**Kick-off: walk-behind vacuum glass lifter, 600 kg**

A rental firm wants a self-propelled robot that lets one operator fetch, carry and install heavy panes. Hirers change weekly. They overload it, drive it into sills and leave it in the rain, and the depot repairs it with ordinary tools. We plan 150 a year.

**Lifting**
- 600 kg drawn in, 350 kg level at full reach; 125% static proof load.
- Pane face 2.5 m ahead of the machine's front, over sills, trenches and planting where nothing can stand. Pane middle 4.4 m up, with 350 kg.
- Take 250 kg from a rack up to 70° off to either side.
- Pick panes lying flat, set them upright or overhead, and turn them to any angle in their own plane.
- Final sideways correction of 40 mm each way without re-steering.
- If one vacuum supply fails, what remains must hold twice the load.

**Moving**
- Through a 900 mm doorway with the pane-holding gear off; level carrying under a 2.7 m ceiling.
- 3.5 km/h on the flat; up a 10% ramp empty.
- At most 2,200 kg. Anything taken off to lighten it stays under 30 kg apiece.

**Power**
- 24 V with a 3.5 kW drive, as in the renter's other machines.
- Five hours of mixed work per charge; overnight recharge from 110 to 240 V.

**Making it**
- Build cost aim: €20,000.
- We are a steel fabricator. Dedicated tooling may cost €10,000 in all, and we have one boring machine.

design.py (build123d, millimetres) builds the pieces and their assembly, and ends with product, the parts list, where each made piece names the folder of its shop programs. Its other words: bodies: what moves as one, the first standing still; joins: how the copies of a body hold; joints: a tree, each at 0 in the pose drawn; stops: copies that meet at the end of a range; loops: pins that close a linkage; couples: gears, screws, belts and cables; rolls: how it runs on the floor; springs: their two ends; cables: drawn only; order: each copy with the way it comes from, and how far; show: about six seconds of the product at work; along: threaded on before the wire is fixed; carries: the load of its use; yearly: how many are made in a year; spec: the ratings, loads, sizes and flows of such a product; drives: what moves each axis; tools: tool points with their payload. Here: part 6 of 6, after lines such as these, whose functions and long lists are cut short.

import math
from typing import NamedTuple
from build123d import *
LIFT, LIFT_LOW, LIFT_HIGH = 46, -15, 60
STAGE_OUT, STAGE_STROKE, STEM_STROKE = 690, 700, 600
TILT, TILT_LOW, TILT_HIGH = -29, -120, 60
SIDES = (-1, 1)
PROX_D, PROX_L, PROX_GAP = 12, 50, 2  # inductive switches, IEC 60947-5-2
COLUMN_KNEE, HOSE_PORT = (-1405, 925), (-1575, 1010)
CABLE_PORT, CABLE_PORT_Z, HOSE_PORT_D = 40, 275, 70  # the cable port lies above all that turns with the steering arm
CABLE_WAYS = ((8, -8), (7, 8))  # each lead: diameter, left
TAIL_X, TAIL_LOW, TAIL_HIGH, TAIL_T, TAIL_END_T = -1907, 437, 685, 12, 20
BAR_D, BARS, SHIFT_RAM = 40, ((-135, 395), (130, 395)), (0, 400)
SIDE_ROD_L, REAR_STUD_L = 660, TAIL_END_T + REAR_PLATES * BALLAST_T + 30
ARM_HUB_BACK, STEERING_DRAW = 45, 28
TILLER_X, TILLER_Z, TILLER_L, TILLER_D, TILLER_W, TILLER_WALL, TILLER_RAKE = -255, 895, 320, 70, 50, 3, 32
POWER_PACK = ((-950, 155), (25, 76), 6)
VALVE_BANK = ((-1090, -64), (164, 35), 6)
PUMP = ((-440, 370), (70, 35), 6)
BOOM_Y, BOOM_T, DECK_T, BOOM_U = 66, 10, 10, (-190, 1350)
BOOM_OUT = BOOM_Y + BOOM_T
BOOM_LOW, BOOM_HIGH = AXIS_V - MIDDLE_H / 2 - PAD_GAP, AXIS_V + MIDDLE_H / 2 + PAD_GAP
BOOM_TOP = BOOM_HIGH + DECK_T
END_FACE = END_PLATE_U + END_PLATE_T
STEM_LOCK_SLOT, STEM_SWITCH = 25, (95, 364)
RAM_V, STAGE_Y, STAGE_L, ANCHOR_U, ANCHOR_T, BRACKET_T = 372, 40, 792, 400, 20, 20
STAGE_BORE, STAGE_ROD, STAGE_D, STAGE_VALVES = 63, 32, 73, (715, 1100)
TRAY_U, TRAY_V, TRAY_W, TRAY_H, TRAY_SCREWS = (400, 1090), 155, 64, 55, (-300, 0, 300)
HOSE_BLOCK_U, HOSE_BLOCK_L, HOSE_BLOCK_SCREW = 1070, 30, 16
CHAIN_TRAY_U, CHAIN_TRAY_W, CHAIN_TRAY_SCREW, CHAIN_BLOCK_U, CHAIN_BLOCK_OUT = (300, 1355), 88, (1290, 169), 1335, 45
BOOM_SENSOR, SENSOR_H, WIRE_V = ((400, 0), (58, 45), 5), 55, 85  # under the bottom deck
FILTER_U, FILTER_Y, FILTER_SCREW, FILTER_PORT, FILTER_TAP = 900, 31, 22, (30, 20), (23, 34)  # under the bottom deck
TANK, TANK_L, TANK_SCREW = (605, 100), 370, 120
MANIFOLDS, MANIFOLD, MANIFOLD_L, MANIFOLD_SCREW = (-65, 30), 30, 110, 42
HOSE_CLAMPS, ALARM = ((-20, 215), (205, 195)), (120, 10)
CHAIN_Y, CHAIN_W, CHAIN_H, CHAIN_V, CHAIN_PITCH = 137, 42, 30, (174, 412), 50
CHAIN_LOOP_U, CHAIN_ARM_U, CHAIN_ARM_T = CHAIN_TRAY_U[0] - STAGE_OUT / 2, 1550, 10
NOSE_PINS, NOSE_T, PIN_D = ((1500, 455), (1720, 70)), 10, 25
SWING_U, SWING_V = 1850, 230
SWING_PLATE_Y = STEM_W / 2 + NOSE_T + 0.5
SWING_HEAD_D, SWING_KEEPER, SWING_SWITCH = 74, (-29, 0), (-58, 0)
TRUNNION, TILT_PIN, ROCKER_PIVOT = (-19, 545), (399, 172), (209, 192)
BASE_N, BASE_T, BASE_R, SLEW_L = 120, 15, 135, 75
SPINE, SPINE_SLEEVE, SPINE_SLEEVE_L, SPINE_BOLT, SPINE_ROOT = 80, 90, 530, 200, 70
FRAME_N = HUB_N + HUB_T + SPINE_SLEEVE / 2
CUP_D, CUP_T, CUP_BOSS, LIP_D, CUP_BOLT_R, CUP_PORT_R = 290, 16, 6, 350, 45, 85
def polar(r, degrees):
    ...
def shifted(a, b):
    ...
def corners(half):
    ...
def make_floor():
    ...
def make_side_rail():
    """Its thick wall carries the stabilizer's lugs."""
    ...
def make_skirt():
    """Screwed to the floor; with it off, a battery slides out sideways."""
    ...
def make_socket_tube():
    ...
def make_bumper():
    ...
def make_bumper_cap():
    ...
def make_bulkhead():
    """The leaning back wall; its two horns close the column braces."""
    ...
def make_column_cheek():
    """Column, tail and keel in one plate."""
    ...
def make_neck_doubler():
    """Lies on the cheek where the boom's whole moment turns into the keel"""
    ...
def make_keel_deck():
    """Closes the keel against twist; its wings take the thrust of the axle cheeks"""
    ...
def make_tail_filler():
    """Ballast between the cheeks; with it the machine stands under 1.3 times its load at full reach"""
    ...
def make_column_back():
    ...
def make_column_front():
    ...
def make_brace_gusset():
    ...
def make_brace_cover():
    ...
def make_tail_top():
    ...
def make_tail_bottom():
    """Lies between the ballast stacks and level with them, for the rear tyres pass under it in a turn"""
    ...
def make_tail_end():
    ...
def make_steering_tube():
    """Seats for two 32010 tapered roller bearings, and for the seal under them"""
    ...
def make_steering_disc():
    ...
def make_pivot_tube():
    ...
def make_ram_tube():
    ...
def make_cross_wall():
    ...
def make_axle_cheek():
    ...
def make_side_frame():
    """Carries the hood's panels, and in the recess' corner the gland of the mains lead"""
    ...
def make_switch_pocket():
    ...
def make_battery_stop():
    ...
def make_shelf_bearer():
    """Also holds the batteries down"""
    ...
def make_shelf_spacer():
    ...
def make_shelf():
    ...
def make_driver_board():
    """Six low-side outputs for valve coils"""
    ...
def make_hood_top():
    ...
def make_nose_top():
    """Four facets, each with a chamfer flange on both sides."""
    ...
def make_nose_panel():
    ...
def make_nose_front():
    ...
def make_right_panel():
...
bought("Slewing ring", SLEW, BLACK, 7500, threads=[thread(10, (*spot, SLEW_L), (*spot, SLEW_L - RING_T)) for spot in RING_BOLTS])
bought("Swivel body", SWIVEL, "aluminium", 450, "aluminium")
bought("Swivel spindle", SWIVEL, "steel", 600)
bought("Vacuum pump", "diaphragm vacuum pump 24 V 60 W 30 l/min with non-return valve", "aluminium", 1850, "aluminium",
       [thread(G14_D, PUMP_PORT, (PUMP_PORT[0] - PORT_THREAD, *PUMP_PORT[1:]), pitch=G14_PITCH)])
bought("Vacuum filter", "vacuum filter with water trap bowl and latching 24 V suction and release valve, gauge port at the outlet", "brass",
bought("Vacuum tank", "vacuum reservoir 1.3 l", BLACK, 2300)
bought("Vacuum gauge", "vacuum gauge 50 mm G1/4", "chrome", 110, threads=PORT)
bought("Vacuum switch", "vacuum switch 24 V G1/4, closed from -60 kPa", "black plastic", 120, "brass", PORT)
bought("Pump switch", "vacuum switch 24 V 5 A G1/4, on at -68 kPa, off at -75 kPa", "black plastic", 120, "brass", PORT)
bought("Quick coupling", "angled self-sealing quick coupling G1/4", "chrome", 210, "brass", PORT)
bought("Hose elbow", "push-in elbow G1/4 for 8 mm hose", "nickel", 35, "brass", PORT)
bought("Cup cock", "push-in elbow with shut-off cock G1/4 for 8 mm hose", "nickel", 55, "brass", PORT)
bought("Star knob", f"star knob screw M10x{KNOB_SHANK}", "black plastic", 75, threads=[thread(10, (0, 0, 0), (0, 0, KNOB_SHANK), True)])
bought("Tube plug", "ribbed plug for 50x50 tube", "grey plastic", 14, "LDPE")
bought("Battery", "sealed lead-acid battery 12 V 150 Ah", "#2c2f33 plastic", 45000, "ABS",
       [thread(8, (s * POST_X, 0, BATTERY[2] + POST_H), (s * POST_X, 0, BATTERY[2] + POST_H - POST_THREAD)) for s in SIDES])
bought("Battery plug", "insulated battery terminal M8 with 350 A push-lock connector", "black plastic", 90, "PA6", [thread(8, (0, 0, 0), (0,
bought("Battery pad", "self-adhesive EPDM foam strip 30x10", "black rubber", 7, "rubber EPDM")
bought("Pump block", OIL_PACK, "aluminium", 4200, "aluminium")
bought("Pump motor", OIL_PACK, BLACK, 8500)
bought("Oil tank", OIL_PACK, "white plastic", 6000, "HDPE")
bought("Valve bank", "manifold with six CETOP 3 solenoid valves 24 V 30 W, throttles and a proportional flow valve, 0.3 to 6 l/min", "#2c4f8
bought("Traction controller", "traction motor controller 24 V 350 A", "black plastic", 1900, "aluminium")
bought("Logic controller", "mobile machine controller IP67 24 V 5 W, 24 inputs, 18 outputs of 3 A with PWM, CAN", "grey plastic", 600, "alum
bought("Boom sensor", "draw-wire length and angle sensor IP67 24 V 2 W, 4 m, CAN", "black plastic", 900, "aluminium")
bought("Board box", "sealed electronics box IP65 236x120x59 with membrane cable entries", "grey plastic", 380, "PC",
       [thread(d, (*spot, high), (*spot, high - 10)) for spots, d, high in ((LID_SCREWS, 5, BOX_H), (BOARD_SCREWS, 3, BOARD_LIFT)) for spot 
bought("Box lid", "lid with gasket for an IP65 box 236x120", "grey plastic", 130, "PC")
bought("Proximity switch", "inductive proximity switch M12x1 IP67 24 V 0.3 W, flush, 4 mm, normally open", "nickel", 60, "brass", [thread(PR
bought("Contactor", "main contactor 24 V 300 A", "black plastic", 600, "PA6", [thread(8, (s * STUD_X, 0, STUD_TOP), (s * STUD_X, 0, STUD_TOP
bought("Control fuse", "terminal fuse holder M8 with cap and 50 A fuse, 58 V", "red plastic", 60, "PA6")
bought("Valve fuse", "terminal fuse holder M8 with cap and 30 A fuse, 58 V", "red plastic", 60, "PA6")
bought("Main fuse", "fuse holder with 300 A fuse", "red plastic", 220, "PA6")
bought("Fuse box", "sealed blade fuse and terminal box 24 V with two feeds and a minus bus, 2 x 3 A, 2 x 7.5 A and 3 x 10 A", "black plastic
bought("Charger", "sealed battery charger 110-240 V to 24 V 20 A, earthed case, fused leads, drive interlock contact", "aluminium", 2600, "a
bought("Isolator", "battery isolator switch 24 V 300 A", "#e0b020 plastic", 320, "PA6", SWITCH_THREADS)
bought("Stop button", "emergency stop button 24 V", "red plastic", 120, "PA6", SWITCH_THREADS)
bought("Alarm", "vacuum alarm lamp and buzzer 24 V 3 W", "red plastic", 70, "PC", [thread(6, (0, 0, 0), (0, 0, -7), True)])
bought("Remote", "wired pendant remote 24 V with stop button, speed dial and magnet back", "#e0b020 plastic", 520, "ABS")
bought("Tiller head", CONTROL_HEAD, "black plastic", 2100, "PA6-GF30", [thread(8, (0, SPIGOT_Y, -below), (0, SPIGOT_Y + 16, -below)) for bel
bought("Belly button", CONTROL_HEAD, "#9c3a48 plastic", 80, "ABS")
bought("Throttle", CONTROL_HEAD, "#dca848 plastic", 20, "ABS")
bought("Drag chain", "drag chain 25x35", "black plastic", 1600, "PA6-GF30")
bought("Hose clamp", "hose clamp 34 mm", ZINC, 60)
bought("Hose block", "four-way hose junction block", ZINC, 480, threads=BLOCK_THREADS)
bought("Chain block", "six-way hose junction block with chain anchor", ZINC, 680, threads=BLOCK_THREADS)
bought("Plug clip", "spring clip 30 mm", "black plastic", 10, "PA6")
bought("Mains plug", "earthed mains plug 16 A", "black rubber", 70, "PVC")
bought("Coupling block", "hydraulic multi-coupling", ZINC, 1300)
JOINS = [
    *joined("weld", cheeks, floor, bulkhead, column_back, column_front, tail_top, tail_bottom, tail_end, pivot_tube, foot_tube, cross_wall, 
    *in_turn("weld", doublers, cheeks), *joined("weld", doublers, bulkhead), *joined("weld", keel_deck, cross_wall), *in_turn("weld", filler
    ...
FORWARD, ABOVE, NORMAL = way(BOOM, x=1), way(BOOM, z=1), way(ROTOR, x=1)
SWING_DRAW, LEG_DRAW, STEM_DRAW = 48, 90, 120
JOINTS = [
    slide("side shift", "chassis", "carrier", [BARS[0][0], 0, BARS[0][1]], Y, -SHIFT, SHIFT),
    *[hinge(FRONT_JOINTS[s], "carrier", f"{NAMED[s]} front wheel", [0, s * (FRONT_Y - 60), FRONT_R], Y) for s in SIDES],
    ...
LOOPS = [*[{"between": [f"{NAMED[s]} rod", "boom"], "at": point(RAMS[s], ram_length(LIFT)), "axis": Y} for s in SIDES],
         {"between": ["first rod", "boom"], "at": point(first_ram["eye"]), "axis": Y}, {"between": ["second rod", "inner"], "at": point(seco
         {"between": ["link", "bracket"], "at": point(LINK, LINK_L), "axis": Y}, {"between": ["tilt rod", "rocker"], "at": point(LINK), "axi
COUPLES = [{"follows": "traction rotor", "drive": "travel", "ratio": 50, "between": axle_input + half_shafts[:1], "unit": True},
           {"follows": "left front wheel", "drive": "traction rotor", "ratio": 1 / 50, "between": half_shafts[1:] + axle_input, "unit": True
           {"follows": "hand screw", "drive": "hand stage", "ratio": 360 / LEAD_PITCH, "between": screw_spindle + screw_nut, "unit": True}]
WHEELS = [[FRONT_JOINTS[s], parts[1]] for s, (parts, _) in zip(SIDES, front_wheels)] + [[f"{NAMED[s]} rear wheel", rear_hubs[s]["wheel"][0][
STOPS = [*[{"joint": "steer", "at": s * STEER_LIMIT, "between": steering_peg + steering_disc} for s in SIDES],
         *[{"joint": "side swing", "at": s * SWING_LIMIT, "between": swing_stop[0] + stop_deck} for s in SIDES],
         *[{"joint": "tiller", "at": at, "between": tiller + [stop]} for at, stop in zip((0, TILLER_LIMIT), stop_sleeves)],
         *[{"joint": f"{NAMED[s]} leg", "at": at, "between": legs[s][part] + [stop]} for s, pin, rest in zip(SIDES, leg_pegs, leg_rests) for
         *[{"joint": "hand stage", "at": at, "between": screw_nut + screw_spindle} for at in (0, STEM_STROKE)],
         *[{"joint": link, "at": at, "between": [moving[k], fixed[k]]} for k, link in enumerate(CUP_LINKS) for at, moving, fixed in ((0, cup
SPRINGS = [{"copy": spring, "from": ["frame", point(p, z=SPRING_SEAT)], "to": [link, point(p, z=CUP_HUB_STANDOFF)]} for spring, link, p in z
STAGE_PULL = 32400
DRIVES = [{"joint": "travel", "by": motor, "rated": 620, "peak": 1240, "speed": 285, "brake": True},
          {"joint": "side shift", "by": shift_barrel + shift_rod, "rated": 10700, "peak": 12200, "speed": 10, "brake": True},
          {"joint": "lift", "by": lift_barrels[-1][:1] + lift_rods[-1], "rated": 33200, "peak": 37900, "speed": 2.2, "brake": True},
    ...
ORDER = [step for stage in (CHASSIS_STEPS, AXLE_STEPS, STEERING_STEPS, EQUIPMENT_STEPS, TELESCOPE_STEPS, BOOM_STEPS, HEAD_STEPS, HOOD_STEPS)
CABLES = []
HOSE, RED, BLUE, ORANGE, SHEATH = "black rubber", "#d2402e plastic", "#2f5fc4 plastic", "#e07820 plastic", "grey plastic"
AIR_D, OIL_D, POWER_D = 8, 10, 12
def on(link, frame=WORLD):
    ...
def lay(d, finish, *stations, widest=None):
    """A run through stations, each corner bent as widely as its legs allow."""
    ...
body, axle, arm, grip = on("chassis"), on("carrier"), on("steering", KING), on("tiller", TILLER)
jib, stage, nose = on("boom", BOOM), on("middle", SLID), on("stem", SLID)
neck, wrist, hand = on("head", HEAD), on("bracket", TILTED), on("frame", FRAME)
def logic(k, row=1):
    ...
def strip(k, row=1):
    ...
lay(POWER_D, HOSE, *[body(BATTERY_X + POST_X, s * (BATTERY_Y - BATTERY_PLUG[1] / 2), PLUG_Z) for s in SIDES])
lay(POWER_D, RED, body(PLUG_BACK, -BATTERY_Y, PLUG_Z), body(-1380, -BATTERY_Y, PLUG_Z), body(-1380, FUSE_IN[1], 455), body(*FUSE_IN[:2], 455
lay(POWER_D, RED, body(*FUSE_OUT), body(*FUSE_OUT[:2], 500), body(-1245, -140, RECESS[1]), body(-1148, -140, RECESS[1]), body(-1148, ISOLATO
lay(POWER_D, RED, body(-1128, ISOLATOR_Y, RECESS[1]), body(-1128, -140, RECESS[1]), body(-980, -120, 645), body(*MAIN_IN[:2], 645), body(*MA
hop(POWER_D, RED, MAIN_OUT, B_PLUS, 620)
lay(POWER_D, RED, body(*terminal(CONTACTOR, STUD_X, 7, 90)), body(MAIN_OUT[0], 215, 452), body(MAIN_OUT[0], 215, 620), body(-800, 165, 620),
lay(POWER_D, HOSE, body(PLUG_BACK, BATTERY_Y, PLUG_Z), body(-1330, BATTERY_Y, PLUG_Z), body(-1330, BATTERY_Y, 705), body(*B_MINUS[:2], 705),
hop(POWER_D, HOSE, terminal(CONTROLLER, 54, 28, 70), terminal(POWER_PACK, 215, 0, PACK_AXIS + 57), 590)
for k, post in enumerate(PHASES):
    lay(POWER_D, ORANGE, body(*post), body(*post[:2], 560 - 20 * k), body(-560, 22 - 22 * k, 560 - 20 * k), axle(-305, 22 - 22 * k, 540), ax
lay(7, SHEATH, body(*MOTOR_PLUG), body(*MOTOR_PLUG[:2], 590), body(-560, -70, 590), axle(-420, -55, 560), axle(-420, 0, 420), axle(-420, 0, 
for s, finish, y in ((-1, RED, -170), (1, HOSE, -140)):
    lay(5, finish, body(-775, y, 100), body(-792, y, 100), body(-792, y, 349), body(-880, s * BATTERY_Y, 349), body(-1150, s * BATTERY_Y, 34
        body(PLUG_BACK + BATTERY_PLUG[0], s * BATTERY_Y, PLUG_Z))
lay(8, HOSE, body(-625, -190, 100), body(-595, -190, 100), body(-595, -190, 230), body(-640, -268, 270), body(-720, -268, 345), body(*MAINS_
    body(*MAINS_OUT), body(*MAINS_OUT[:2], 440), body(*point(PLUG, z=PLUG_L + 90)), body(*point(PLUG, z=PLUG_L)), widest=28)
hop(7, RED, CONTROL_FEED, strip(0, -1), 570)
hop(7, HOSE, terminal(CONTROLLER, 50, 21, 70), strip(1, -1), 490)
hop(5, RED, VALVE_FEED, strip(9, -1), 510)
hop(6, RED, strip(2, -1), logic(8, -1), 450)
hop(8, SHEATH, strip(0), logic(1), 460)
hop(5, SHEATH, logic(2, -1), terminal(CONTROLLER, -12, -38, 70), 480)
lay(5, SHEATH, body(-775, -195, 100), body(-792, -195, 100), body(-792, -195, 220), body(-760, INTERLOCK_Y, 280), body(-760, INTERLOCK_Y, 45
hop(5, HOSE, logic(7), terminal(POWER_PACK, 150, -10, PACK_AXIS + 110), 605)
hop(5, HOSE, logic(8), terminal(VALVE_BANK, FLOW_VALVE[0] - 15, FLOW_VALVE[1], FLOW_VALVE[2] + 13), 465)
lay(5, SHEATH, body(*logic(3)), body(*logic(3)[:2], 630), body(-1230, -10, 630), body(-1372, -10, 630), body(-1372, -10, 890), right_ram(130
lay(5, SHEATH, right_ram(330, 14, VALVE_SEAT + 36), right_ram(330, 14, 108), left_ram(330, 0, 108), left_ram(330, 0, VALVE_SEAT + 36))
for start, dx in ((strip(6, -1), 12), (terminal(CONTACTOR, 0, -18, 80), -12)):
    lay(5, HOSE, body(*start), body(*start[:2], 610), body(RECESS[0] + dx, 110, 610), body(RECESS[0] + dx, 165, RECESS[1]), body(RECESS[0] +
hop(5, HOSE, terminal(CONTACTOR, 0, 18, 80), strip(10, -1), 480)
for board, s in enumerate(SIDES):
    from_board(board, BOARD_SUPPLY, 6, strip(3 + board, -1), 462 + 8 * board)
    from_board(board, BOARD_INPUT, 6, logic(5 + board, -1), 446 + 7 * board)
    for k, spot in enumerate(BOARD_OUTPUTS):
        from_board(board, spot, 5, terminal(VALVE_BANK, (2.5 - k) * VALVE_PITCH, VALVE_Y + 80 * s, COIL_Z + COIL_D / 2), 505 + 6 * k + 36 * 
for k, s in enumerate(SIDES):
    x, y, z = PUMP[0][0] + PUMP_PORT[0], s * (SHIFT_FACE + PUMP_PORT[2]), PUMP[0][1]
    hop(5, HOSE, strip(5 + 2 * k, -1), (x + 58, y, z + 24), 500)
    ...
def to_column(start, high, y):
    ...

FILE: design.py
def to_back_wall(k, start):
    """From a terminal up the column and out through the grommet in its back."""
    high, y, z = 655 + 10 * k, CABLE_WAYS[k][1], TAIL_HIGH + TAIL_T + CABLE_PORT_Z
    return [*to_column(start, high, 22), body(-1520, 22, high), body(-1612, y, 800), body(-1612, y, z), body(-1642, y, z), body(-1695, y, z)]


def to_belly(d, k, start, *run):
    """From a terminal up the column, out of its left port, and in a loop round the pivot to the boom's underside."""
    x, high = HOSE_PORT[0] + 7 * (k - 1), 666 + 9 * k
    lay(d, HOSE, *to_column(start, high, 6), body(-1440, 6, high), body(x, 6, 900), body(x, 6, 985), body(x, 150, 985), jib(70 + 8 * k, 160, -190), jib(260, 110 + 8 * k, 40), *run, widest=90)


# The tiller's lead passes over the kingpin, above the steering lock; the remote's goes down outside the sweep of the arm's hub.
lay(8, HOSE, *to_back_wall(0, logic(0)), arm(0, 0, 1030), arm(-110, 0, 1040), grip(95, 0, TILLER_PORT_Z), grip(0, 0, TILLER_PORT_Z), grip(0, 0, 130), grip(0, 0, TILLER_L - 60), widest=60)
lay(7, HOSE, *to_back_wall(1, strip(2)), body(-1680, 115, 960), body(-1675, 115, 712), body(-1618, 84, 712), body(*point(REMOTE, 0, -95, 21)))
# The leads to the vacuum switches and the alarm leave by the left port and loop round the pivot, well away from the steering.
SENSORS = [(u + GALLERY_U, SWITCH_Y + 13, BOOM_TOP + MANIFOLD + 28) for u in MANIFOLDS] + [(ALARM[0], ALARM[1] + 20, BOOM_TOP + 18)]
for k, (start, (u, y, v)) in enumerate(zip((logic(5), logic(6), logic(2)), SENSORS)):
    high, (x, z), lane = 675 + 10 * k, shifted(HOSE_PORT, (26, 7 * k - 7)), 152
    lay(5, HOSE, *to_column(start, high, 22), body(-1440, 32, high), body(x + 7 * k, 32, 900), body(x, 28, z), body(x, 50, z), body(x, 165 + 7 * k, z), jib(0, 165 + 7 * k, 0), jib(u / 2, lane, 130), jib(u, lane, v), jib(u, y, v), widest=60)
SENSOR_BACK, SENSOR_FRONT = [BOOM_SENSOR[0][0] + s * (BOOM_SENSOR[1][0] - 9) for s in SIDES]
to_belly(6, 1, logic(4), jib(300, 20, 45), jib(300, 20, 105), jib(SENSOR_BACK, 20, 105))
for k, s in enumerate(SIDES):
    to_belly(5, 2 * k, strip(8 + 2 * k), jib(285, s * 58, 45), jib(330, s * 58, 90), jib(810, s * 58, 90), jib(845, s * FILTER_Y, 80), jib(FILTER_U - 16, s * FILTER_Y, 80))
lay(1, "stainless steel", jib(SENSOR_FRONT + 16, 0, WIRE_V), nose(NOSE_PINS[1][0] - PIN_D / 2, 0, NOSE_PINS[1][1]))  # the sensor's draw wire, clipped round the lower nose pin

# ---------------------------------------------------------------- oil
(BANK_BACK, BANK_FRONT), BANK_LEFT = [VALVE_BANK[0][0] + s * BANK_HALF[0] for s in SIDES], VALVE_BANK[0][1] + BANK_HALF[1]
BLOCK_BACK, (CHAIN_BACK, CHAIN_FRONT) = HOSE_BLOCK_U - HOSE_BLOCK_L / 2, [CHAIN_BLOCK_U + s * HOSE_BLOCK_L / 2 for s in SIDES]
for z in (385, 415):
    lay(14, HOSE, body(-968, POWER_PACK[0][1] - 64, z), body(-968, BANK_LEFT, z))
for k, s in enumerate(SIDES):
    port = 12 * s
    lay(AIR_D, HOSE, body(BANK_FRONT, -86 + 12 * k, 400), body(-905, -86 + 12 * k, 400), body(-900, -90 + 12 * k, 478), body(-560, -110 + 12 * k, 484), body(-200, -176.5, 500 + 14 * k), body(port, -176.5, 500 + 14 * k),
        body(port, -176.5, SHIFT_RAM[1] + 30))
for k, (s, port) in enumerate(corners((1, 11.5))):
    ram, z, x = on(f"{NAMED[s]} barrel", RAMS[s]), 418 - 13 * k, -1372 - 13 * k
    lay(OIL_D, HOSE, body(-1160 - 18 * k, BANK_LEFT, z), body(-1160 - 18 * k, 39, z), body(x, 39, z), body(x, 39, 730), body(x, s * 24 + port, 880), ram(120, -s * 85 + port, 0), ram(190, port, 62), ram(271, port, VALVE_SEAT + 18), widest=70)


def sleeve(side, d, start, inside, outside, end):
    """From the valve bank through the column's port, round the boom's tail and along its side to the junction block."""
    (u0, v0), (u1, v1), lying = *HOSE_CLAMPS, TRAY_V + 3 + d / 2
    along = [(-365, v0), (u0 + 60, v0), (u1 - 60, v1), (u1 + 60, v1), (TRAY_U[0] - 20, lying), (end, lying)]
    lay(d, HOSE, body(BANK_BACK, *start), body(-1390, *start), body(-1490, start[0], 820), body(*inside), body(*outside), *[jib(u, side * (BOOM_OUT + CLAMP_AXIS), v) for u, v in along], widest=110)


sleeve(-1, BUNDLE_D, (-28, 385), (-1530, 0, 975), (-1635, -133, 1057), BLOCK_BACK)
sleeve(1, 26, (-8, 417), (-1590, 0, 955), (-1560, 125, 1072), CHAIN_BACK)
for k, (u, port) in enumerate((u, s * STAGE_Y + port) for s, u in zip(SIDES, STAGE_VALVES) for port in (-11.5, 11.5)):
    y, rear, top = -TRAY_Y - 21 + 13 * k, 560 + 45 * (k // 2), RAM_V + VALVE_SEAT + 18
    rise = [stage(u - 330, port - 5, top + 45), stage(u - 190, port, top + 45)] if k > 1 else []
    lay(POWER_D, HOSE, jib(BLOCK_BACK, y, TRAY_V + 44), jib(760, y, TRAY_V + 44), jib(rear, y - 10, 260), jib(rear + 20, y + 30, 505 - 25 * (k // 2)), jib(900, -50 + 13 * k, 500 - 25 * (k // 2)), *rise,
        stage(u - 110, port, top), stage(u - 59, port, top), widest=190)


def in_chain(y, dv, end=CHAIN_END_U + 30):
    """From the chain block round the chain's bend to its moving end."""
    low, high = CHAIN_V[0] - dv, CHAIN_V[1] + dv
    back = CHAIN_LOOP_U - (high - low) / 2
    return [jib(CHAIN_BACK, CHAIN_Y + y, low), jib(back + STAGE_OUT, CHAIN_Y + y, low), nose(back, CHAIN_Y + y, high), nose(end, CHAIN_Y + y, high)]


def to_tilt_valve(d, y, dv, lane, *end):
    """Its loop lets the cylinder's tail swing to either side."""
    lay(d, HOSE, *in_chain(y, dv, 1660), nose(1660, 205 + lane, 570), nose(1420, 190 + lane, 620), tilt_ram(-430, 40 + lane, 80), tilt_ram(-300, lane, 62), *end, widest=125)


lay(CHAIN_H, "black plastic", *in_chain(0, 0, CHAIN_JOINTS[-1] - 13))
tilt_ram, coupler_y = on("tilt barrel", TILT_RAM), -SWING_PLATE_Y - NOSE_T - 24
lay(5, SHEATH, jib(SENSOR_FRONT, -35, 105), jib(500, -35, 105), jib(520, -35, 62), jib(540, 95, 55), jib(900, 95, 55), jib(1000, 95, 95), jib(CHAIN_FRONT + 35, 100, 75), jib(CHAIN_FRONT + 35, 95, 195), jib(CHAIN_FRONT, 95, 195))
to_tilt_valve(5, 14, 0, 0, tilt_ram(-175, 0, VALVE_SEAT + 20))
SWITCH_TAIL = END_FACE + PROX_GAP + PROX_L + PROX_TAIL
lay(5, SHEATH, *in_chain(-15, -3, 1615), nose(1615, *STEM_SWITCH), nose(SWITCH_TAIL, *STEM_SWITCH), widest=125)
lay(5, SHEATH, *in_chain(-15, 3, 1630), nose(1672, 80, 436), nose(1672, 20, 436), nose(1672, 20, 255), nose(SWING_U + SWING_SWITCH[0], 0, 255),
    ("stem", where(swing_switch[0][0]).position + Vector(ABOVE) * (PROX_L + PROX_TAIL)), widest=125)
# A branch of that lead goes on under the swing axis, and up before the head's web to the swing lock's switch.
PIN_SWITCH_V = SWING_V + FORK_OUT + PIN_SWITCH_H
lay(5, SHEATH, nose(1672, 26, 345), nose(1672, 26, 112), nose(1790, 22, 112), neck(60, 0, 112), neck(165, 0, 112), neck(165, 0, PIN_SWITCH_V), neck(PIN_SWITCH_X + PROX_L + PROX_TAIL, 0, PIN_SWITCH_V))
for k, s in enumerate(SIDES):
    port = HEAD_VALVE[1] - 12.5 * s
    to_tilt_valve(AIR_D, 8.5 * k - 8.5, 4.5, 11.5 * s, tilt_ram(-189, 11.5 * s, VALVE_SEAT + 18))
    lay(AIR_D, HOSE, *in_chain(8.5 * k - 8.5, -4.5, 1640 + 10 * k), nose(1650 + 10 * k, 60, 455), nose(1630 + 10 * k, -100, 455), nose(1430 - 12 * k, -115, 420), nose(1440 - 12 * k, -105, port + 10), nose(1500, coupler_y, port),
        nose(HEAD_VALVE[0] - 95, coupler_y, port), widest=125)
    # To the rotation motor: under the swing axis, along the left cheek, and in a loop past the end of the tilt pin.
    lay(OIL_D, HOSE, nose(HEAD_VALVE[0] + 36, coupler_y, port), nose(1745 - 6 * s, -80, port), nose(1745 - 6 * s, -80, 60 - 6 * s), nose(1820, -20, 55 - 6 * s), neck(70, 30, 55 - 6 * s), neck(135 + 6 * s, 86, 80),
        neck(150 + 6 * s, 86, 235 - 6 * s), neck(235, 86, 235 - 6 * s), neck(300, 165, 225 - 6 * s), neck(TILT_PIN[0], 215, TILT_PIN[1] - 6 * s), wrist(55, 135 + 8 * s, -70), wrist(70, WORM[0] + 12 * s, -205),
        wrist(BASE_N + BASE_T, WORM[0] + 12 * s, -205), widest=125)

# ---------------------------------------------------------------- vacuum
for k, (s, finish) in enumerate(zip(SIDES, (BLUE, RED))):
    gallery, elbow, tank_y, valve_y, valve_v = MANIFOLDS[k] + GALLERY_U, BOOM_TOP + GALLERY_V, s * (BOOM_OUT + TANK_STANDOFF), s * FILTER_Y, BOOM_LOW - DECK_T - FILTER_PORT[1]
    lay(AIR_D, finish, *[body(PUMP[0][0] + PUMP_BARB, s * (SHIFT_FACE + PUMP_PORT[2]), z) for z in (PUMP[0][1] + PUMP_PORT_HALF, 440)], body(-350, s * 210, 560), body(-560, s * 130, 660), body(-800, s * 60, 685),
        body(-1240, -40, 695 - 10 * k), body(-1420, -40, 700 - 10 * k), body(-1470 - 10 * k, -30, 880), body(-1562 - 11 * k, -15, 930), body(-1562 - 11 * k, -15, 988 - 3 * k), body(-1562 - 11 * k, -150, 988 - 3 * k),
        jib(gallery + 20, -165, -110), jib(gallery, -121, 130), jib(gallery, -121, BOOM_TOP + GALLERY_V - COUPLING_L), widest=110)
    supply, down = on("boom", SUPPLIES[k]), 160 + 10 * k
    lay(AIR_D, finish, supply(ELBOW_L, 0, ELBOW_H), supply(54, 0, ELBOW_H), jib(gallery + 54, 135, BOOM_TOP + MANIFOLD + ELBOW_H), jib(down - 20, 135, 290), jib(down - 20, 135, 130),
        *([jib(300, 135, 50), jib(330, tank_y, 50), jib(370, tank_y, TANK[1])] if s < 0 else [jib(220, tank_y, TANK[1])]), jib(TANK[0] - TANK_L / 2, tank_y, TANK[1]))
    # From the cups' side of the valve back to gauge and switch.
    tapping, lane = FILTER_U + FILTER_TAP[0], 9 * s
    lay(AIR_D, finish, jib(tapping, valve_y, BOOM_LOW - DECK_T - FILTER_TAP[1]), jib(tapping, valve_y, 30), jib(850, lane, 30), jib(330, lane, 30), jib(200 + 12 * k, 124, 30), jib(118 + 10 * k, 124, 130), jib(118 + 10 * k, 124, 290),
        *([jib(gallery + 80, 105, elbow - 10)] if s < 0 else []), jib(gallery + 56, 69, elbow), jib(gallery + ELBOW_L, MANIFOLD_L / 2 + ELBOW_H, elbow))
    lay(AIR_D, finish, jib(TANK[0] + TANK_L / 2, tank_y, TANK[1]), jib(830, tank_y, TANK[1]), jib(830, tank_y, 45), jib(830, valve_y, 45), jib(830, valve_y, valve_v), jib(FILTER_U - FILTER_PORT[0], valve_y, valve_v))
    lane, turn = CHAIN_Y + 6 * s, 1235 - 7 * s
    lay(AIR_D, finish, jib(FILTER_U + FILTER_PORT[0], valve_y, valve_v), jib(1120, valve_y, valve_v), jib(turn, valve_y, 96), jib(turn, lane, 96), jib(CHAIN_FRONT + 40, lane, 96), jib(CHAIN_FRONT + 40, lane, 185), jib(CHAIN_FRONT, lane, 185))
    # To the swivel: down between the nose plates, straight through under the swing axis, and in a hanging loop under the tilt pin.
    lay(AIR_D, finish, *in_chain(8.5, 4.5 * s, 1690 + 6 * s), nose(1690 + 6 * s, 6 * s, 435), nose(1690, 6 * s, 105), nose(1790, 6 * s, 100), neck(110, 6 * s, 95), neck(265, 8 * s, -100), wrist(97, 8 * s, -185), wrist(97, 8 * s, -20),
        widest=125)
for k, (s, z) in enumerate(CUP_SPOTS):
    circuit, lane = (k // 2 + k) % 2, SPINE_SLEEVE / 2 + 12
    hole, end = SPINE_PORT_Z * (2 * circuit - 1), on(CUP_LINKS[k], CUPS[k])
    dy, dz = polar(4.7, 120 * (k // 2) + 90)
    run = [hand(lane + 25, 22 * s, math.copysign(130, z)), hand(lane - 2, 22 * s, math.copysign(260, z)), hand(lane - 2, 22 * s, z - math.copysign(35, z))] if z else [hand(lane + 30, 110 * s, 0)]
    lay(AIR_D, (RED, BLUE)[circuit], hand(SWIVEL_END - FRAME_N + BASE_N + BASE_T, dy, hole / 3 + dz), hand(4, dy, hole + dz), hand(lane + 45, dy, hole + dz), *run, hand(lane - 12, s * 230, z),
        end(CUP_PORT_R + ELBOW_L + 75, 0, CUP_BOSS - ELBOW_H), end(CUP_PORT_R + ELBOW_L, 0, CUP_BOSS - ELBOW_H), widest=36)

if __name__ == "__main__":
    assembly = Compound(children=[
        *placed("Floor", make_floor()),  # Floor
        *placed("Side rail", make_side_rail()),  # Side rail
        *placed("Bulkhead", make_bulkhead()),  # Bulkhead
        *placed("Column cheek", make_column_cheek()),  # Column cheek
        *placed("Neck doubler", make_neck_doubler()),  # Neck doubler
        *placed("Tail filler", make_tail_filler()),  # Tail filler
        *placed("Column back", make_column_back()),  # Column back
        *placed("Cable grommet", make_cable_grommet()),  # Cable grommet
        *placed("Hose grommet", make_hose_grommet()),  # Hose grommet
        *placed("Column front", make_column_front()),  # Column front
        *placed("Brace gusset", make_brace_gusset()),  # Brace gusset
        *placed("Brace cover", make_brace_cover()),  # Brace cover
        *placed("Tail top", make_tail_top()),  # Tail top
        *placed("Tail bottom", make_tail_bottom()),  # Tail bottom
        *placed("Tail end", make_tail_end()),  # Tail end
        *placed("Steering tube", make_steering_tube()),  # Steering tube
        *placed("Steering disc", make_steering_disc()),  # Steering disc
        *placed("Pivot tube", make_pivot_tube()),  # Pivot tube
        *placed("Ram tube", make_ram_tube()),  # Ram tube
        *placed("Cross wall", make_cross_wall()),  # Cross wall
        *placed("Socket tube", make_socket_tube()),  # Socket tube
        *placed("Axle cheek", make_axle_cheek()),  # Axle cheek
        *placed("Bumper", make_bumper()),  # Bumper
        *placed("Bumper cap", make_bumper_cap()),  # Bumper cap
        *placed("Side frame", make_side_frame()),  # Side frame
        *placed("Switch pocket", make_switch_pocket()),  # Switch pocket
        *placed("Battery stop", make_battery_stop()),  # Battery stop
        *placed("Keel deck", make_keel_deck()),  # Keel deck
        *placed("Leg lug", make_leg_lug()),  # Leg lug
        *placed("Leg peg", make_leg_peg()),  # Leg peg
        *placed("Proximity switch", make_proximity_switch()),  # Proximity switch
        *placed("Switch nut", make_switch_nut()),  # Switch nut
        *placed("Rail grommet", make_rail_grommet()),  # Rail grommet
        *placed("Skirt", make_skirt()),  # Skirt
        *placed("Button screw M6x12", button_screw(6, 12)),  # Button screw M6x12
        *placed("Leg rest", make_leg_rest()),  # Leg rest
        *placed("Shift bar", make_shift_bar()),  # Shift bar
        *placed("Big cap", make_big_cap()),  # Big cap
        *placed("Button screw M10x20", button_screw(10, 20)),  # Button screw M10x20
        *placed("Shift barrel", make_shift_barrel()),  # Shift barrel
        *placed("Button screw M8x20", button_screw(8, 20)),  # Button screw M8x20
        *placed("Shift rod", make_shift_rod()),  # Shift rod
        *placed("Shift pad", make_shift_pad()),  # Shift pad
        *placed("Lock nut M16", lock_nut(16)),  # Lock nut M16
        *placed("Carrier plate", make_carrier_plate()),  # Carrier plate
        *placed("Shift sleeve", make_shift_sleeve()),  # Shift sleeve
        *placed("Grease nipple", make_grease_nipple()),  # Grease nipple
        *placed("Big bush", make_big_bush()),  # Big bush
        *placed("Transaxle", make_transaxle()),  # Transaxle
        *placed("Hex bolt M12x30", hex_bolt(12, 30)),  # Hex bolt M12x30
        *placed("Traction motor", make_traction_motor()),  # Traction motor
        *placed("Traction rotor", make_traction_rotor()),  # Traction rotor
        *placed("Transaxle input", make_transaxle_input()),  # Transaxle input
        *placed("Socket screw M8x30", socket_screw(8, 30)),  # Socket screw M8x30
        *placed("Half shaft", make_half_shaft()),  # Half shaft
        *placed("Front rim", make_front_rim()),  # Front rim
        *placed("Front tyre", make_front_tyre()),  # Front tyre
        *placed("Hex bolt M12x16", hex_bolt(12, 16)),  # Hex bolt M12x16
        *placed("Kingpin cup", make_kingpin_cup()),  # Kingpin cup
        *placed("Kingpin seal", make_kingpin_seal()),  # Kingpin seal
        *placed("Kingpin cone", make_kingpin_cone()),  # Kingpin cone
        *placed("Kingpin", make_kingpin()),  # Kingpin
        *placed("Kingpin nut", make_kingpin_nut()),  # Kingpin nut
        *placed("Rear axle", make_rear_axle()),  # Rear axle
        *placed("Steering arm", make_steering_arm()),  # Steering arm
        *placed("Arm hub", make_arm_hub()),  # Arm hub
        *placed("Lock rest", make_lock_rest()),  # Lock rest
        *placed("Steering cap", make_steering_cap()),  # Steering cap
        *placed("Steering peg", make_steering_peg()),  # Steering peg
        *placed("Lock guide", make_lock_guide()),  # Lock guide
        *placed("Hex bolt M12x80", hex_bolt(12, 80)),  # Hex bolt M12x80
        *placed("Lock nut M12", lock_nut(12)),  # Lock nut M12
        *placed("Steering lock", make_steering_lock()),  # Steering lock
        *placed("Tiller cheek", make_tiller_cheek()),  # Tiller cheek
        *placed("Hex bolt M10x90", hex_bolt(10, 90)),  # Hex bolt M10x90
        *placed("Lock nut M10", lock_nut(10)),  # Lock nut M10
        *placed("Stop sleeve", make_stop_sleeve()),  # Stop sleeve
        *placed("Hex bolt M12x90", hex_bolt(12, 90)),  # Hex bolt M12x90
        *placed("Friction washer", make_friction_washer()),  # Friction washer
        *placed("Tiller", make_tiller()),  # Tiller
        *placed("Tiller sleeve", make_tiller_sleeve()),  # Tiller sleeve
        *placed("Tiller grommet", make_tiller_grommet()),  # Tiller grommet
        *placed("Tiller head", make_tiller_head()),  # Tiller head
        *placed("Belly button", make_belly_button()),  # Belly button
        *placed("Throttle", make_throttle()),  # Throttle
        *placed("Button screw M8x16", button_screw(8, 16)),  # Button screw M8x16
        *placed("Rear hub", make_rear_hub()),  # Rear hub
        *placed("Wheel bearing outer", make_wheel_bearing_outer()),  # Wheel bearing outer
        *placed("Wheel bearing inner", make_wheel_bearing_inner()),  # Wheel bearing inner
        *placed("Hub spacer", make_hub_spacer()),  # Hub spacer
        *placed("Axle washer", make_axle_washer()),  # Axle washer
        *placed("Lock nut M20", lock_nut(20)),  # Lock nut M20
        *placed("Hub cap", make_hub_cap()),  # Hub cap
        *placed("Rear rim", make_rear_rim()),  # Rear rim
        *placed("Rear tyre", make_rear_tyre()),  # Rear tyre
        *placed("Leg", make_leg()),  # Leg
        *placed("Leg eye", make_leg_eye()),  # Leg eye
        *placed("Leg pin", make_leg_pin()),  # Leg pin
        *placed("Roller cheek", make_roller_cheek()),  # Roller cheek
        *placed("Roller roof", make_roller_roof()),  # Roller roof
        *placed("Roller", make_roller()),  # Roller
        *placed("Roller sleeve", make_roller_sleeve()),  # Roller sleeve
        *placed("Hex bolt M12x60", hex_bolt(12, 60)),  # Hex bolt M12x60
        *placed("Leg lock", make_leg_lock()),  # Leg lock
        *placed("Side weight", make_side_weight()),  # Side weight
        *placed("Rear weight", make_rear_weight()),  # Rear weight
        *placed("Side rod", threaded_rod(SIDE_ROD_L)),  # Side rod
        *placed("Rear stud", threaded_rod(REAR_STUD_L)),  # Rear stud
        *placed("Washer M16", washer(16)),  # Washer M16
        *placed("Battery", make_battery()),  # Battery
        *placed("Battery plug", make_battery_plug()),  # Battery plug
        *placed("Charger", make_charger()),  # Charger
        *placed("Shelf bearer", make_shelf_bearer()),  # Shelf bearer
        *placed("Battery pad", make_battery_pad()),  # Battery pad
        *placed("Button screw M8x18", button_screw(8, 18)),  # Button screw M8x18
        *placed("Shelf spacer", make_shelf_spacer()),  # Shelf spacer
        *placed("Shelf", make_shelf()),  # Shelf
        *placed("Button screw M8x50", button_screw(8, 50)),  # Button screw M8x50
        *placed("Pump block", make_pump_block()),  # Pump block
        *placed("Pump motor", make_pump_motor()),  # Pump motor
        *placed("Oil tank", make_oil_tank()),  # Oil tank
        *placed("Valve bank", make_valve_bank()),  # Valve bank
        *placed("Traction controller", make_traction_controller()),  # Traction controller
        *placed("Logic controller", make_plc()),  # Logic controller
        *placed("Button screw M5x12", button_screw(5, 12)),  # Button screw M5x12
        *placed("Contactor", make_contactor()),  # Contactor
        *placed("Main fuse", make_main_fuse()),  # Main fuse
        *placed("Control fuse", make_terminal_fuse()),  # Control fuse
        *placed("Valve fuse", make_terminal_fuse()),  # Valve fuse
        *placed("Fuse box", make_fuse_box()),  # Fuse box
        *placed("Board box", make_board_box()),  # Board box
        *placed("Box lid", make_box_lid()),  # Box lid
        *placed("Driver board", make_driver_board()),  # Driver board
        *placed("Button screw M3x8", button_screw(3, 8)),  # Button screw M3x8
        *placed("Vacuum pump", make_vacuum_pump()),  # Vacuum pump
        *placed("Pump switch", make_vacuum_switch()),  # Pump switch
        *placed("Vacuum filter", make_vacuum_filter()),  # Vacuum filter
        *placed("Isolator", make_isolator()),  # Isolator
        *placed("Stop button", make_stop_button()),  # Stop button
        *placed("Remote", make_remote()),  # Remote
        *placed("Plug clip", make_plug_clip()),  # Plug clip
        *placed("Mains plug", make_mains_plug()),  # Mains plug
        *placed("Mains gland", make_mains_gland()),  # Mains gland
        *placed("Hood top", make_hood_top()),  # Hood top
        *placed("Nose top", make_nose_top()),  # Nose top
        *placed("Nose panel", make_nose_panel()),  # Nose panel
        *placed("Nose front", make_nose_front()),  # Nose front
        *placed("Right panel", make_right_panel()),  # Right panel
        *placed("Left panel", make_left_panel()),  # Left panel
        *placed("Hatch", make_hatch()),  # Hatch
        *placed("Hood screw", button_screw(6, 12)),  # Hood screw
        *placed("Pivot bush", make_pivot_bush()),  # Pivot bush
        *placed("Boom plate", make_boom_plate()),  # Boom plate
        *placed("Boom top", make_boom_top()),  # Boom top
        *placed("Boom bottom", make_boom_bottom()),  # Boom bottom
        *placed("Boom end", make_boom_end()),  # Boom end
        *placed("Anchor plate", make_anchor_plate()),  # Anchor plate
        *placed("Boom rib", make_boom_rib()),  # Boom rib
        *placed("Mouth boss", make_mouth_boss()),  # Mouth boss
        *placed("Lifting bar", make_lifting_bar()),  # Lifting bar
        *placed("Pivot boss", make_pivot_boss()),  # Pivot boss
        *placed("Pivot pin", make_pivot_pin()),  # Pivot pin
        *placed("Keeper", make_keeper()),  # Keeper
        *placed("Lift barrel", make_lift_barrel()),  # Lift barrel
        *placed("Lift valve", make_ram_valve()),  # Lift valve
        *placed("Lift rod", make_lift_rod()),  # Lift rod
        *placed("Lift bush", make_lift_bush()),  # Lift bush
        *placed("Ram pin", make_ram_pin()),  # Ram pin
        *placed("Wear pad", make_wear_pad()),  # Wear pad
        *placed("Side pad", make_side_pad()),  # Side pad
        *placed("Pad shim", make_pad_shim()),  # Pad shim
        *placed("Pad insert", make_pad_insert()),  # Pad insert
        *placed("Hex bolt M8x25", hex_bolt(8, 25)),  # Hex bolt M8x25
        *placed("Pad cover", make_pad_cover()),  # Pad cover
        *placed("Hose tray", make_hose_tray()),  # Hose tray
        *placed("Chain tray", make_chain_tray()),  # Chain tray
        *placed("Boom sensor", make_boom_sensor()),  # Boom sensor
        *placed("Button screw M6x10", button_screw(6, 10)),  # Button screw M6x10
        *placed("Vacuum tank", make_vacuum_tank()),  # Vacuum tank
        *placed("Socket screw M8x16", socket_screw(8, 16)),  # Socket screw M8x16
        *placed("Hose block", make_hose_block()),  # Hose block
        *placed("Chain block", make_chain_block()),  # Chain block
        *placed("Hose clamp", make_hose_clamp()),  # Hose clamp
        *placed("Vacuum manifold", make_vacuum_manifold()),  # Vacuum manifold
        *placed("Washer M6", washer(6)),  # Washer M6
        *placed("Socket screw M6x40", socket_screw(6, 40)),  # Socket screw M6x40
        *placed("Vacuum gauge", make_vacuum_gauge()),  # Vacuum gauge
        *placed("Vacuum switch", make_vacuum_switch()),  # Vacuum switch
        *placed("Quick coupling", make_quick_coupling()),  # Quick coupling
        *placed("Hose elbow", make_hose_elbow()),  # Hose elbow
        *placed("Console post", make_console_post()),  # Console post
        *placed("Console", make_console()),  # Console
        *placed("Socket screw M6x130", socket_screw(6, 130)),  # Socket screw M6x130
        *placed("Alarm", make_alarm()),  # Alarm
        *placed("Middle boom", make_middle_boom()),  # Middle boom
        *placed("Dowel", make_dowel()),  # Dowel
        *placed("Tail shoe", make_tail_shoe()),  # Tail shoe
        *placed("Shoe shim", make_shoe_shim()),  # Shoe shim
        *placed("Wear button", make_wear_button()),  # Wear button
        *placed("Thin button", make_thin_button()),  # Thin button
        *placed("Button shim", make_button_shim()),  # Button shim
        *placed("Middle collar", make_middle_collar()),  # Middle collar
        *placed("Middle strap", make_middle_strap()),  # Middle strap
        *placed("Collar strip", make_collar_strip()),  # Collar strip
        *placed("Strip shim", make_strip_shim()),  # Strip shim
        *placed("Strip peg", make_strip_peg()),  # Strip peg
        *placed("Peg cover", make_peg_cover()),  # Peg cover
        *placed("Collar gusset", make_collar_gusset()),  # Collar gusset
        *placed("Barrel bracket", make_barrel_bracket()),  # Barrel bracket
        *placed("Barrel lug", make_barrel_lug()),  # Barrel lug
        *placed("Barrel pin", make_barrel_pin()),  # Barrel pin
        *placed("Barrel stub", make_barrel_stub()),  # Barrel stub
        *placed("Rod lug", make_rod_lug()),  # Rod lug
        *placed("Rod pin", make_rod_pin()),  # Rod pin
        *placed("First stage barrel", make_first_stage_barrel()),  # First stage barrel
        *placed("First stage valve", make_ram_valve()),  # First stage valve
        *placed("First stage rod", make_first_stage_rod()),  # First stage rod
        *placed("Inner boom", make_inner_boom()),  # Inner boom
        *placed("Inner collar", make_inner_collar()),  # Inner collar
        *placed("Inner strap", make_inner_strap()),  # Inner strap
        *placed("Stem strip", make_stem_strip()),  # Stem strip
        *placed("Stem side strip", make_stem_side_strip()),  # Stem side strip
        *placed("Strip keeper", make_strip_keeper()),  # Strip keeper
        *placed("Screw plate", make_screw_plate()),  # Screw plate
        *placed("Screw bearing", make_screw_bearing()),  # Screw bearing
        *placed("Screw spindle", make_screw_spindle()),  # Screw spindle
        *placed("End plate", make_end_plate()),  # End plate
        *placed("Second stage barrel", make_second_stage_barrel()),  # Second stage barrel
        *placed("Second stage valve", make_ram_valve()),  # Second stage valve
        *placed("Second stage rod", make_second_stage_rod()),  # Second stage rod
        *placed("Drag chain", make_drag_chain()),  # Drag chain
        *placed("Button screw M6x16", button_screw(6, 16)),  # Button screw M6x16
        *placed("Stem lock", make_stem_lock()),  # Stem lock
        *placed("Stem", make_stem()),  # Stem
        *placed("Nut plate", make_nut_plate()),  # Nut plate
        *placed("Screw nut", make_screw_nut()),  # Screw nut
        *placed("Chain arm", make_chain_arm()),  # Chain arm
        *placed("Nose plate", make_nose_plate()),  # Nose plate
        *placed("Swing plate", make_swing_plate()),  # Swing plate
        *placed("Stop deck", make_stop_deck()),  # Stop deck
        *placed("Index deck", make_index_deck()),  # Index deck
        *placed("Knuckle tube", make_knuckle_tube()),  # Knuckle tube
        *placed("Nose pin", make_nose_pin()),  # Nose pin
        *placed("Small cap", make_small_cap()),  # Small cap
        *placed("Coupling block", make_head_valve()),  # Coupling block
        *placed("Socket screw M6x50", socket_screw(6, 50)),  # Socket screw M6x50
        *placed("Head cheek", make_head_cheek()),  # Head cheek
        *placed("Upper tongue", make_upper_tongue()),  # Upper tongue
        *placed("Lower tongue", make_lower_tongue()),  # Lower tongue
        *placed("Lock tongue", make_lock_tongue()),  # Lock tongue
        *placed("Head web", make_head_web()),  # Head web
        *placed("Switch plate", make_switch_plate()),  # Switch plate
        *placed("Knuckle pin", make_knuckle_pin()),  # Knuckle pin
        *placed("Swing pin", make_swing_pin()),  # Swing pin
        *placed("Stop pin", make_stop_pin()),  # Stop pin
        *placed("Swing lock", make_swing_lock()),  # Swing lock
        *placed("Trunnion pin", make_trunnion_pin()),  # Trunnion pin
        *placed("Trunnion bush", make_trunnion_bush()),  # Trunnion bush
        *placed("Rocker pin", make_rocker_pin()),  # Rocker pin
        *placed("Tilt barrel", make_tilt_barrel()),  # Tilt barrel
        *placed("Tilt valve", make_ram_valve()),  # Tilt valve
        *placed("Tilt rod", make_tilt_rod()),  # Tilt rod
        *placed("Rocker plate", make_rocker_plate()),  # Rocker plate
        *placed("Rocker hub", make_rocker_hub()),  # Rocker hub
        *placed("Small bush", make_small_bush()),  # Small bush
        *placed("Eye pin", make_eye_pin()),  # Eye pin
        *placed("Tilt link", make_tilt_link()),  # Tilt link
        *placed("Crank pin", make_crank_pin()),  # Crank pin
        *placed("Tilt ear", make_tilt_ear()),  # Tilt ear
        *placed("Crank lug", make_crank_lug()),  # Crank lug
        *placed("Tilt base", make_tilt_base()),  # Tilt base
        *placed("Slewing drive", make_slewing_drive()),  # Slewing drive
        *placed("Slewing ring", make_slewing_ring()),  # Slewing ring
        *placed("Socket screw M10x30", socket_screw(10, 30)),  # Socket screw M10x30
        *placed("Swivel body", make_swivel_body()),  # Swivel body
        *placed("Swivel spindle", make_swivel_spindle()),  # Swivel spindle
        *placed("Button screw M6x20", button_screw(6, 20)),  # Button screw M6x20
        *placed("Hub plate", make_hub_plate()),  # Hub plate
        *placed("Spine sleeve", make_spine_sleeve()),  # Spine sleeve
        *placed("Spine grommet", make_spine_grommet()),  # Spine grommet
        *placed("Stub socket", make_stub_socket()),  # Stub socket
        *placed("Stub arm", make_stub_arm()),  # Stub arm
        *placed("Half spine", make_half_spine()),  # Half spine
        *placed("Tee sleeve", make_tee_sleeve()),  # Tee sleeve
        *placed("Cross arm", make_cross_arm()),  # Cross arm
        *placed("Hex bolt M12x110", hex_bolt(12, 110)),  # Hex bolt M12x110
        *placed("Hex bolt M10x80", hex_bolt(10, 80)),  # Hex bolt M10x80
        *placed("Tube plug", make_tube_plug()),  # Tube plug
        *placed("Cup slider", make_cup_slider()),  # Cup slider
        *placed("Knob boss", make_knob_boss()),  # Knob boss
        *placed("Star knob", make_star_knob()),  # Star knob
        *placed("Cup stem", make_cup_stem()),  # Cup stem
        *placed("Cup spring", make_cup_spring()),  # Cup spring
        *placed("Cup hub", make_cup_hub()),  # Cup hub
        *placed("Cup ball", make_cup_ball()),  # Cup ball
        *placed("Cup cock", make_cup_cock()),  # Cup cock
        *placed("Cup plate", make_cup_plate()),  # Cup plate
        *placed("Cup seal", make_cup_seal()),  # Cup seal
    ])

BODIES = {"chassis": []}

for piece_name, rows in LAYOUT.items():
    for number, (link_name, _) in enumerate(rows, 1):
        BODIES.setdefault(link_name, []).append(f"{piece_name}-{number}")

product = {
    "name": "Glazing robot, 600 kg",
    "yearly": 150,
    "pieces": PIECES,
    "bodies": BODIES,
    "joins": JOINS,
    "joints": JOINTS,
    "loops": LOOPS,
    "couples": COUPLES,
    "stops": STOPS,
    "springs": SPRINGS,
    "drives": DRIVES,
    "tools": [{"on": spine_sleeve[0], "at": TOOL_POINT, "payload_kg": 600}],  # boom and drives are sized for 600 kg drawn in, 350 kg fully out; on six cups the limiter stops at 390 kg
    "carries": [{"on": cup_plates, "newtons": 5900}],
    "rolls": {"along": [1, 0, 0], "wheels": WHEELS, "driven_by": "travel"},
    "cables": CABLES,
    "order": ORDER,
    "show": [{"move": {"lift": -LIFT, "first stage": -600, "tilt": -TILT, "rotation": 108, "steering lock": STEERING_DRAW}, "seconds": 1.5},  # down to the rack
             {"move": {"swing lock": SWING_DRAW, "tiller": 35}, "seconds": 0.3},
             {"move": {"side swing": 40, "steer": 40}, "seconds": 0.7},
             {"move": {"side swing": 0, "steer": 0}, "seconds": 0.6},
             {"move": {"travel": 120, "tiller": 0, "steering lock": 0, "swing lock": 0}, "seconds": 0.8},  # to the opening; drawn as one move, though the switch lets it drive only with the swing lock home
             {"move": {"lift": 6, "first stage": 0, "second stage": 500, "tilt": -23, "rotation": 18}, "seconds": 1.6},  # up, with the pane upright
             {"move": {"side shift": 50, "second stage": 600}, "seconds": 0.6},  # into its frame
             {"move": {"travel": 0, "side shift": 0, "second stage": 0, "lift": 0, "tilt": 0, "rotation": 0}, "seconds": 1.2}],
    "spec": {"grams": 1919000, "volts": 24, "watts": 3500,
             # Vacuum, 0.6 bar under the air, through both ways of each manifold; the hoses and the oil's ways are in bought parts
             "flows": [{"of": "air", "bar": 0.6, "bore": 6, "in": point(p, GALLERY_U, y, MANIFOLD - 13), "out": point(p, GALLERY_U, s * (MANIFOLD_L / 2 - 13), GALLERY_V)}
                       for p in GALLERIES for s, y in zip(SIDES, (SUPPLY_Y, GAUGE_Y))],
             # The pads' drag at a friction of 0.2 with 600 kg swung right round, twice the load that the limiter allows there; 350 kg drawn in from full reach asks 18 kN at 0.3.
             "work": [{"drive": stage, "by": "fluid", "out": stage, "travel": STAGE_STROKE, "newtons": 31000, "rated": STAGE_PULL} for stage in ("first stage", "second stage")]},
}
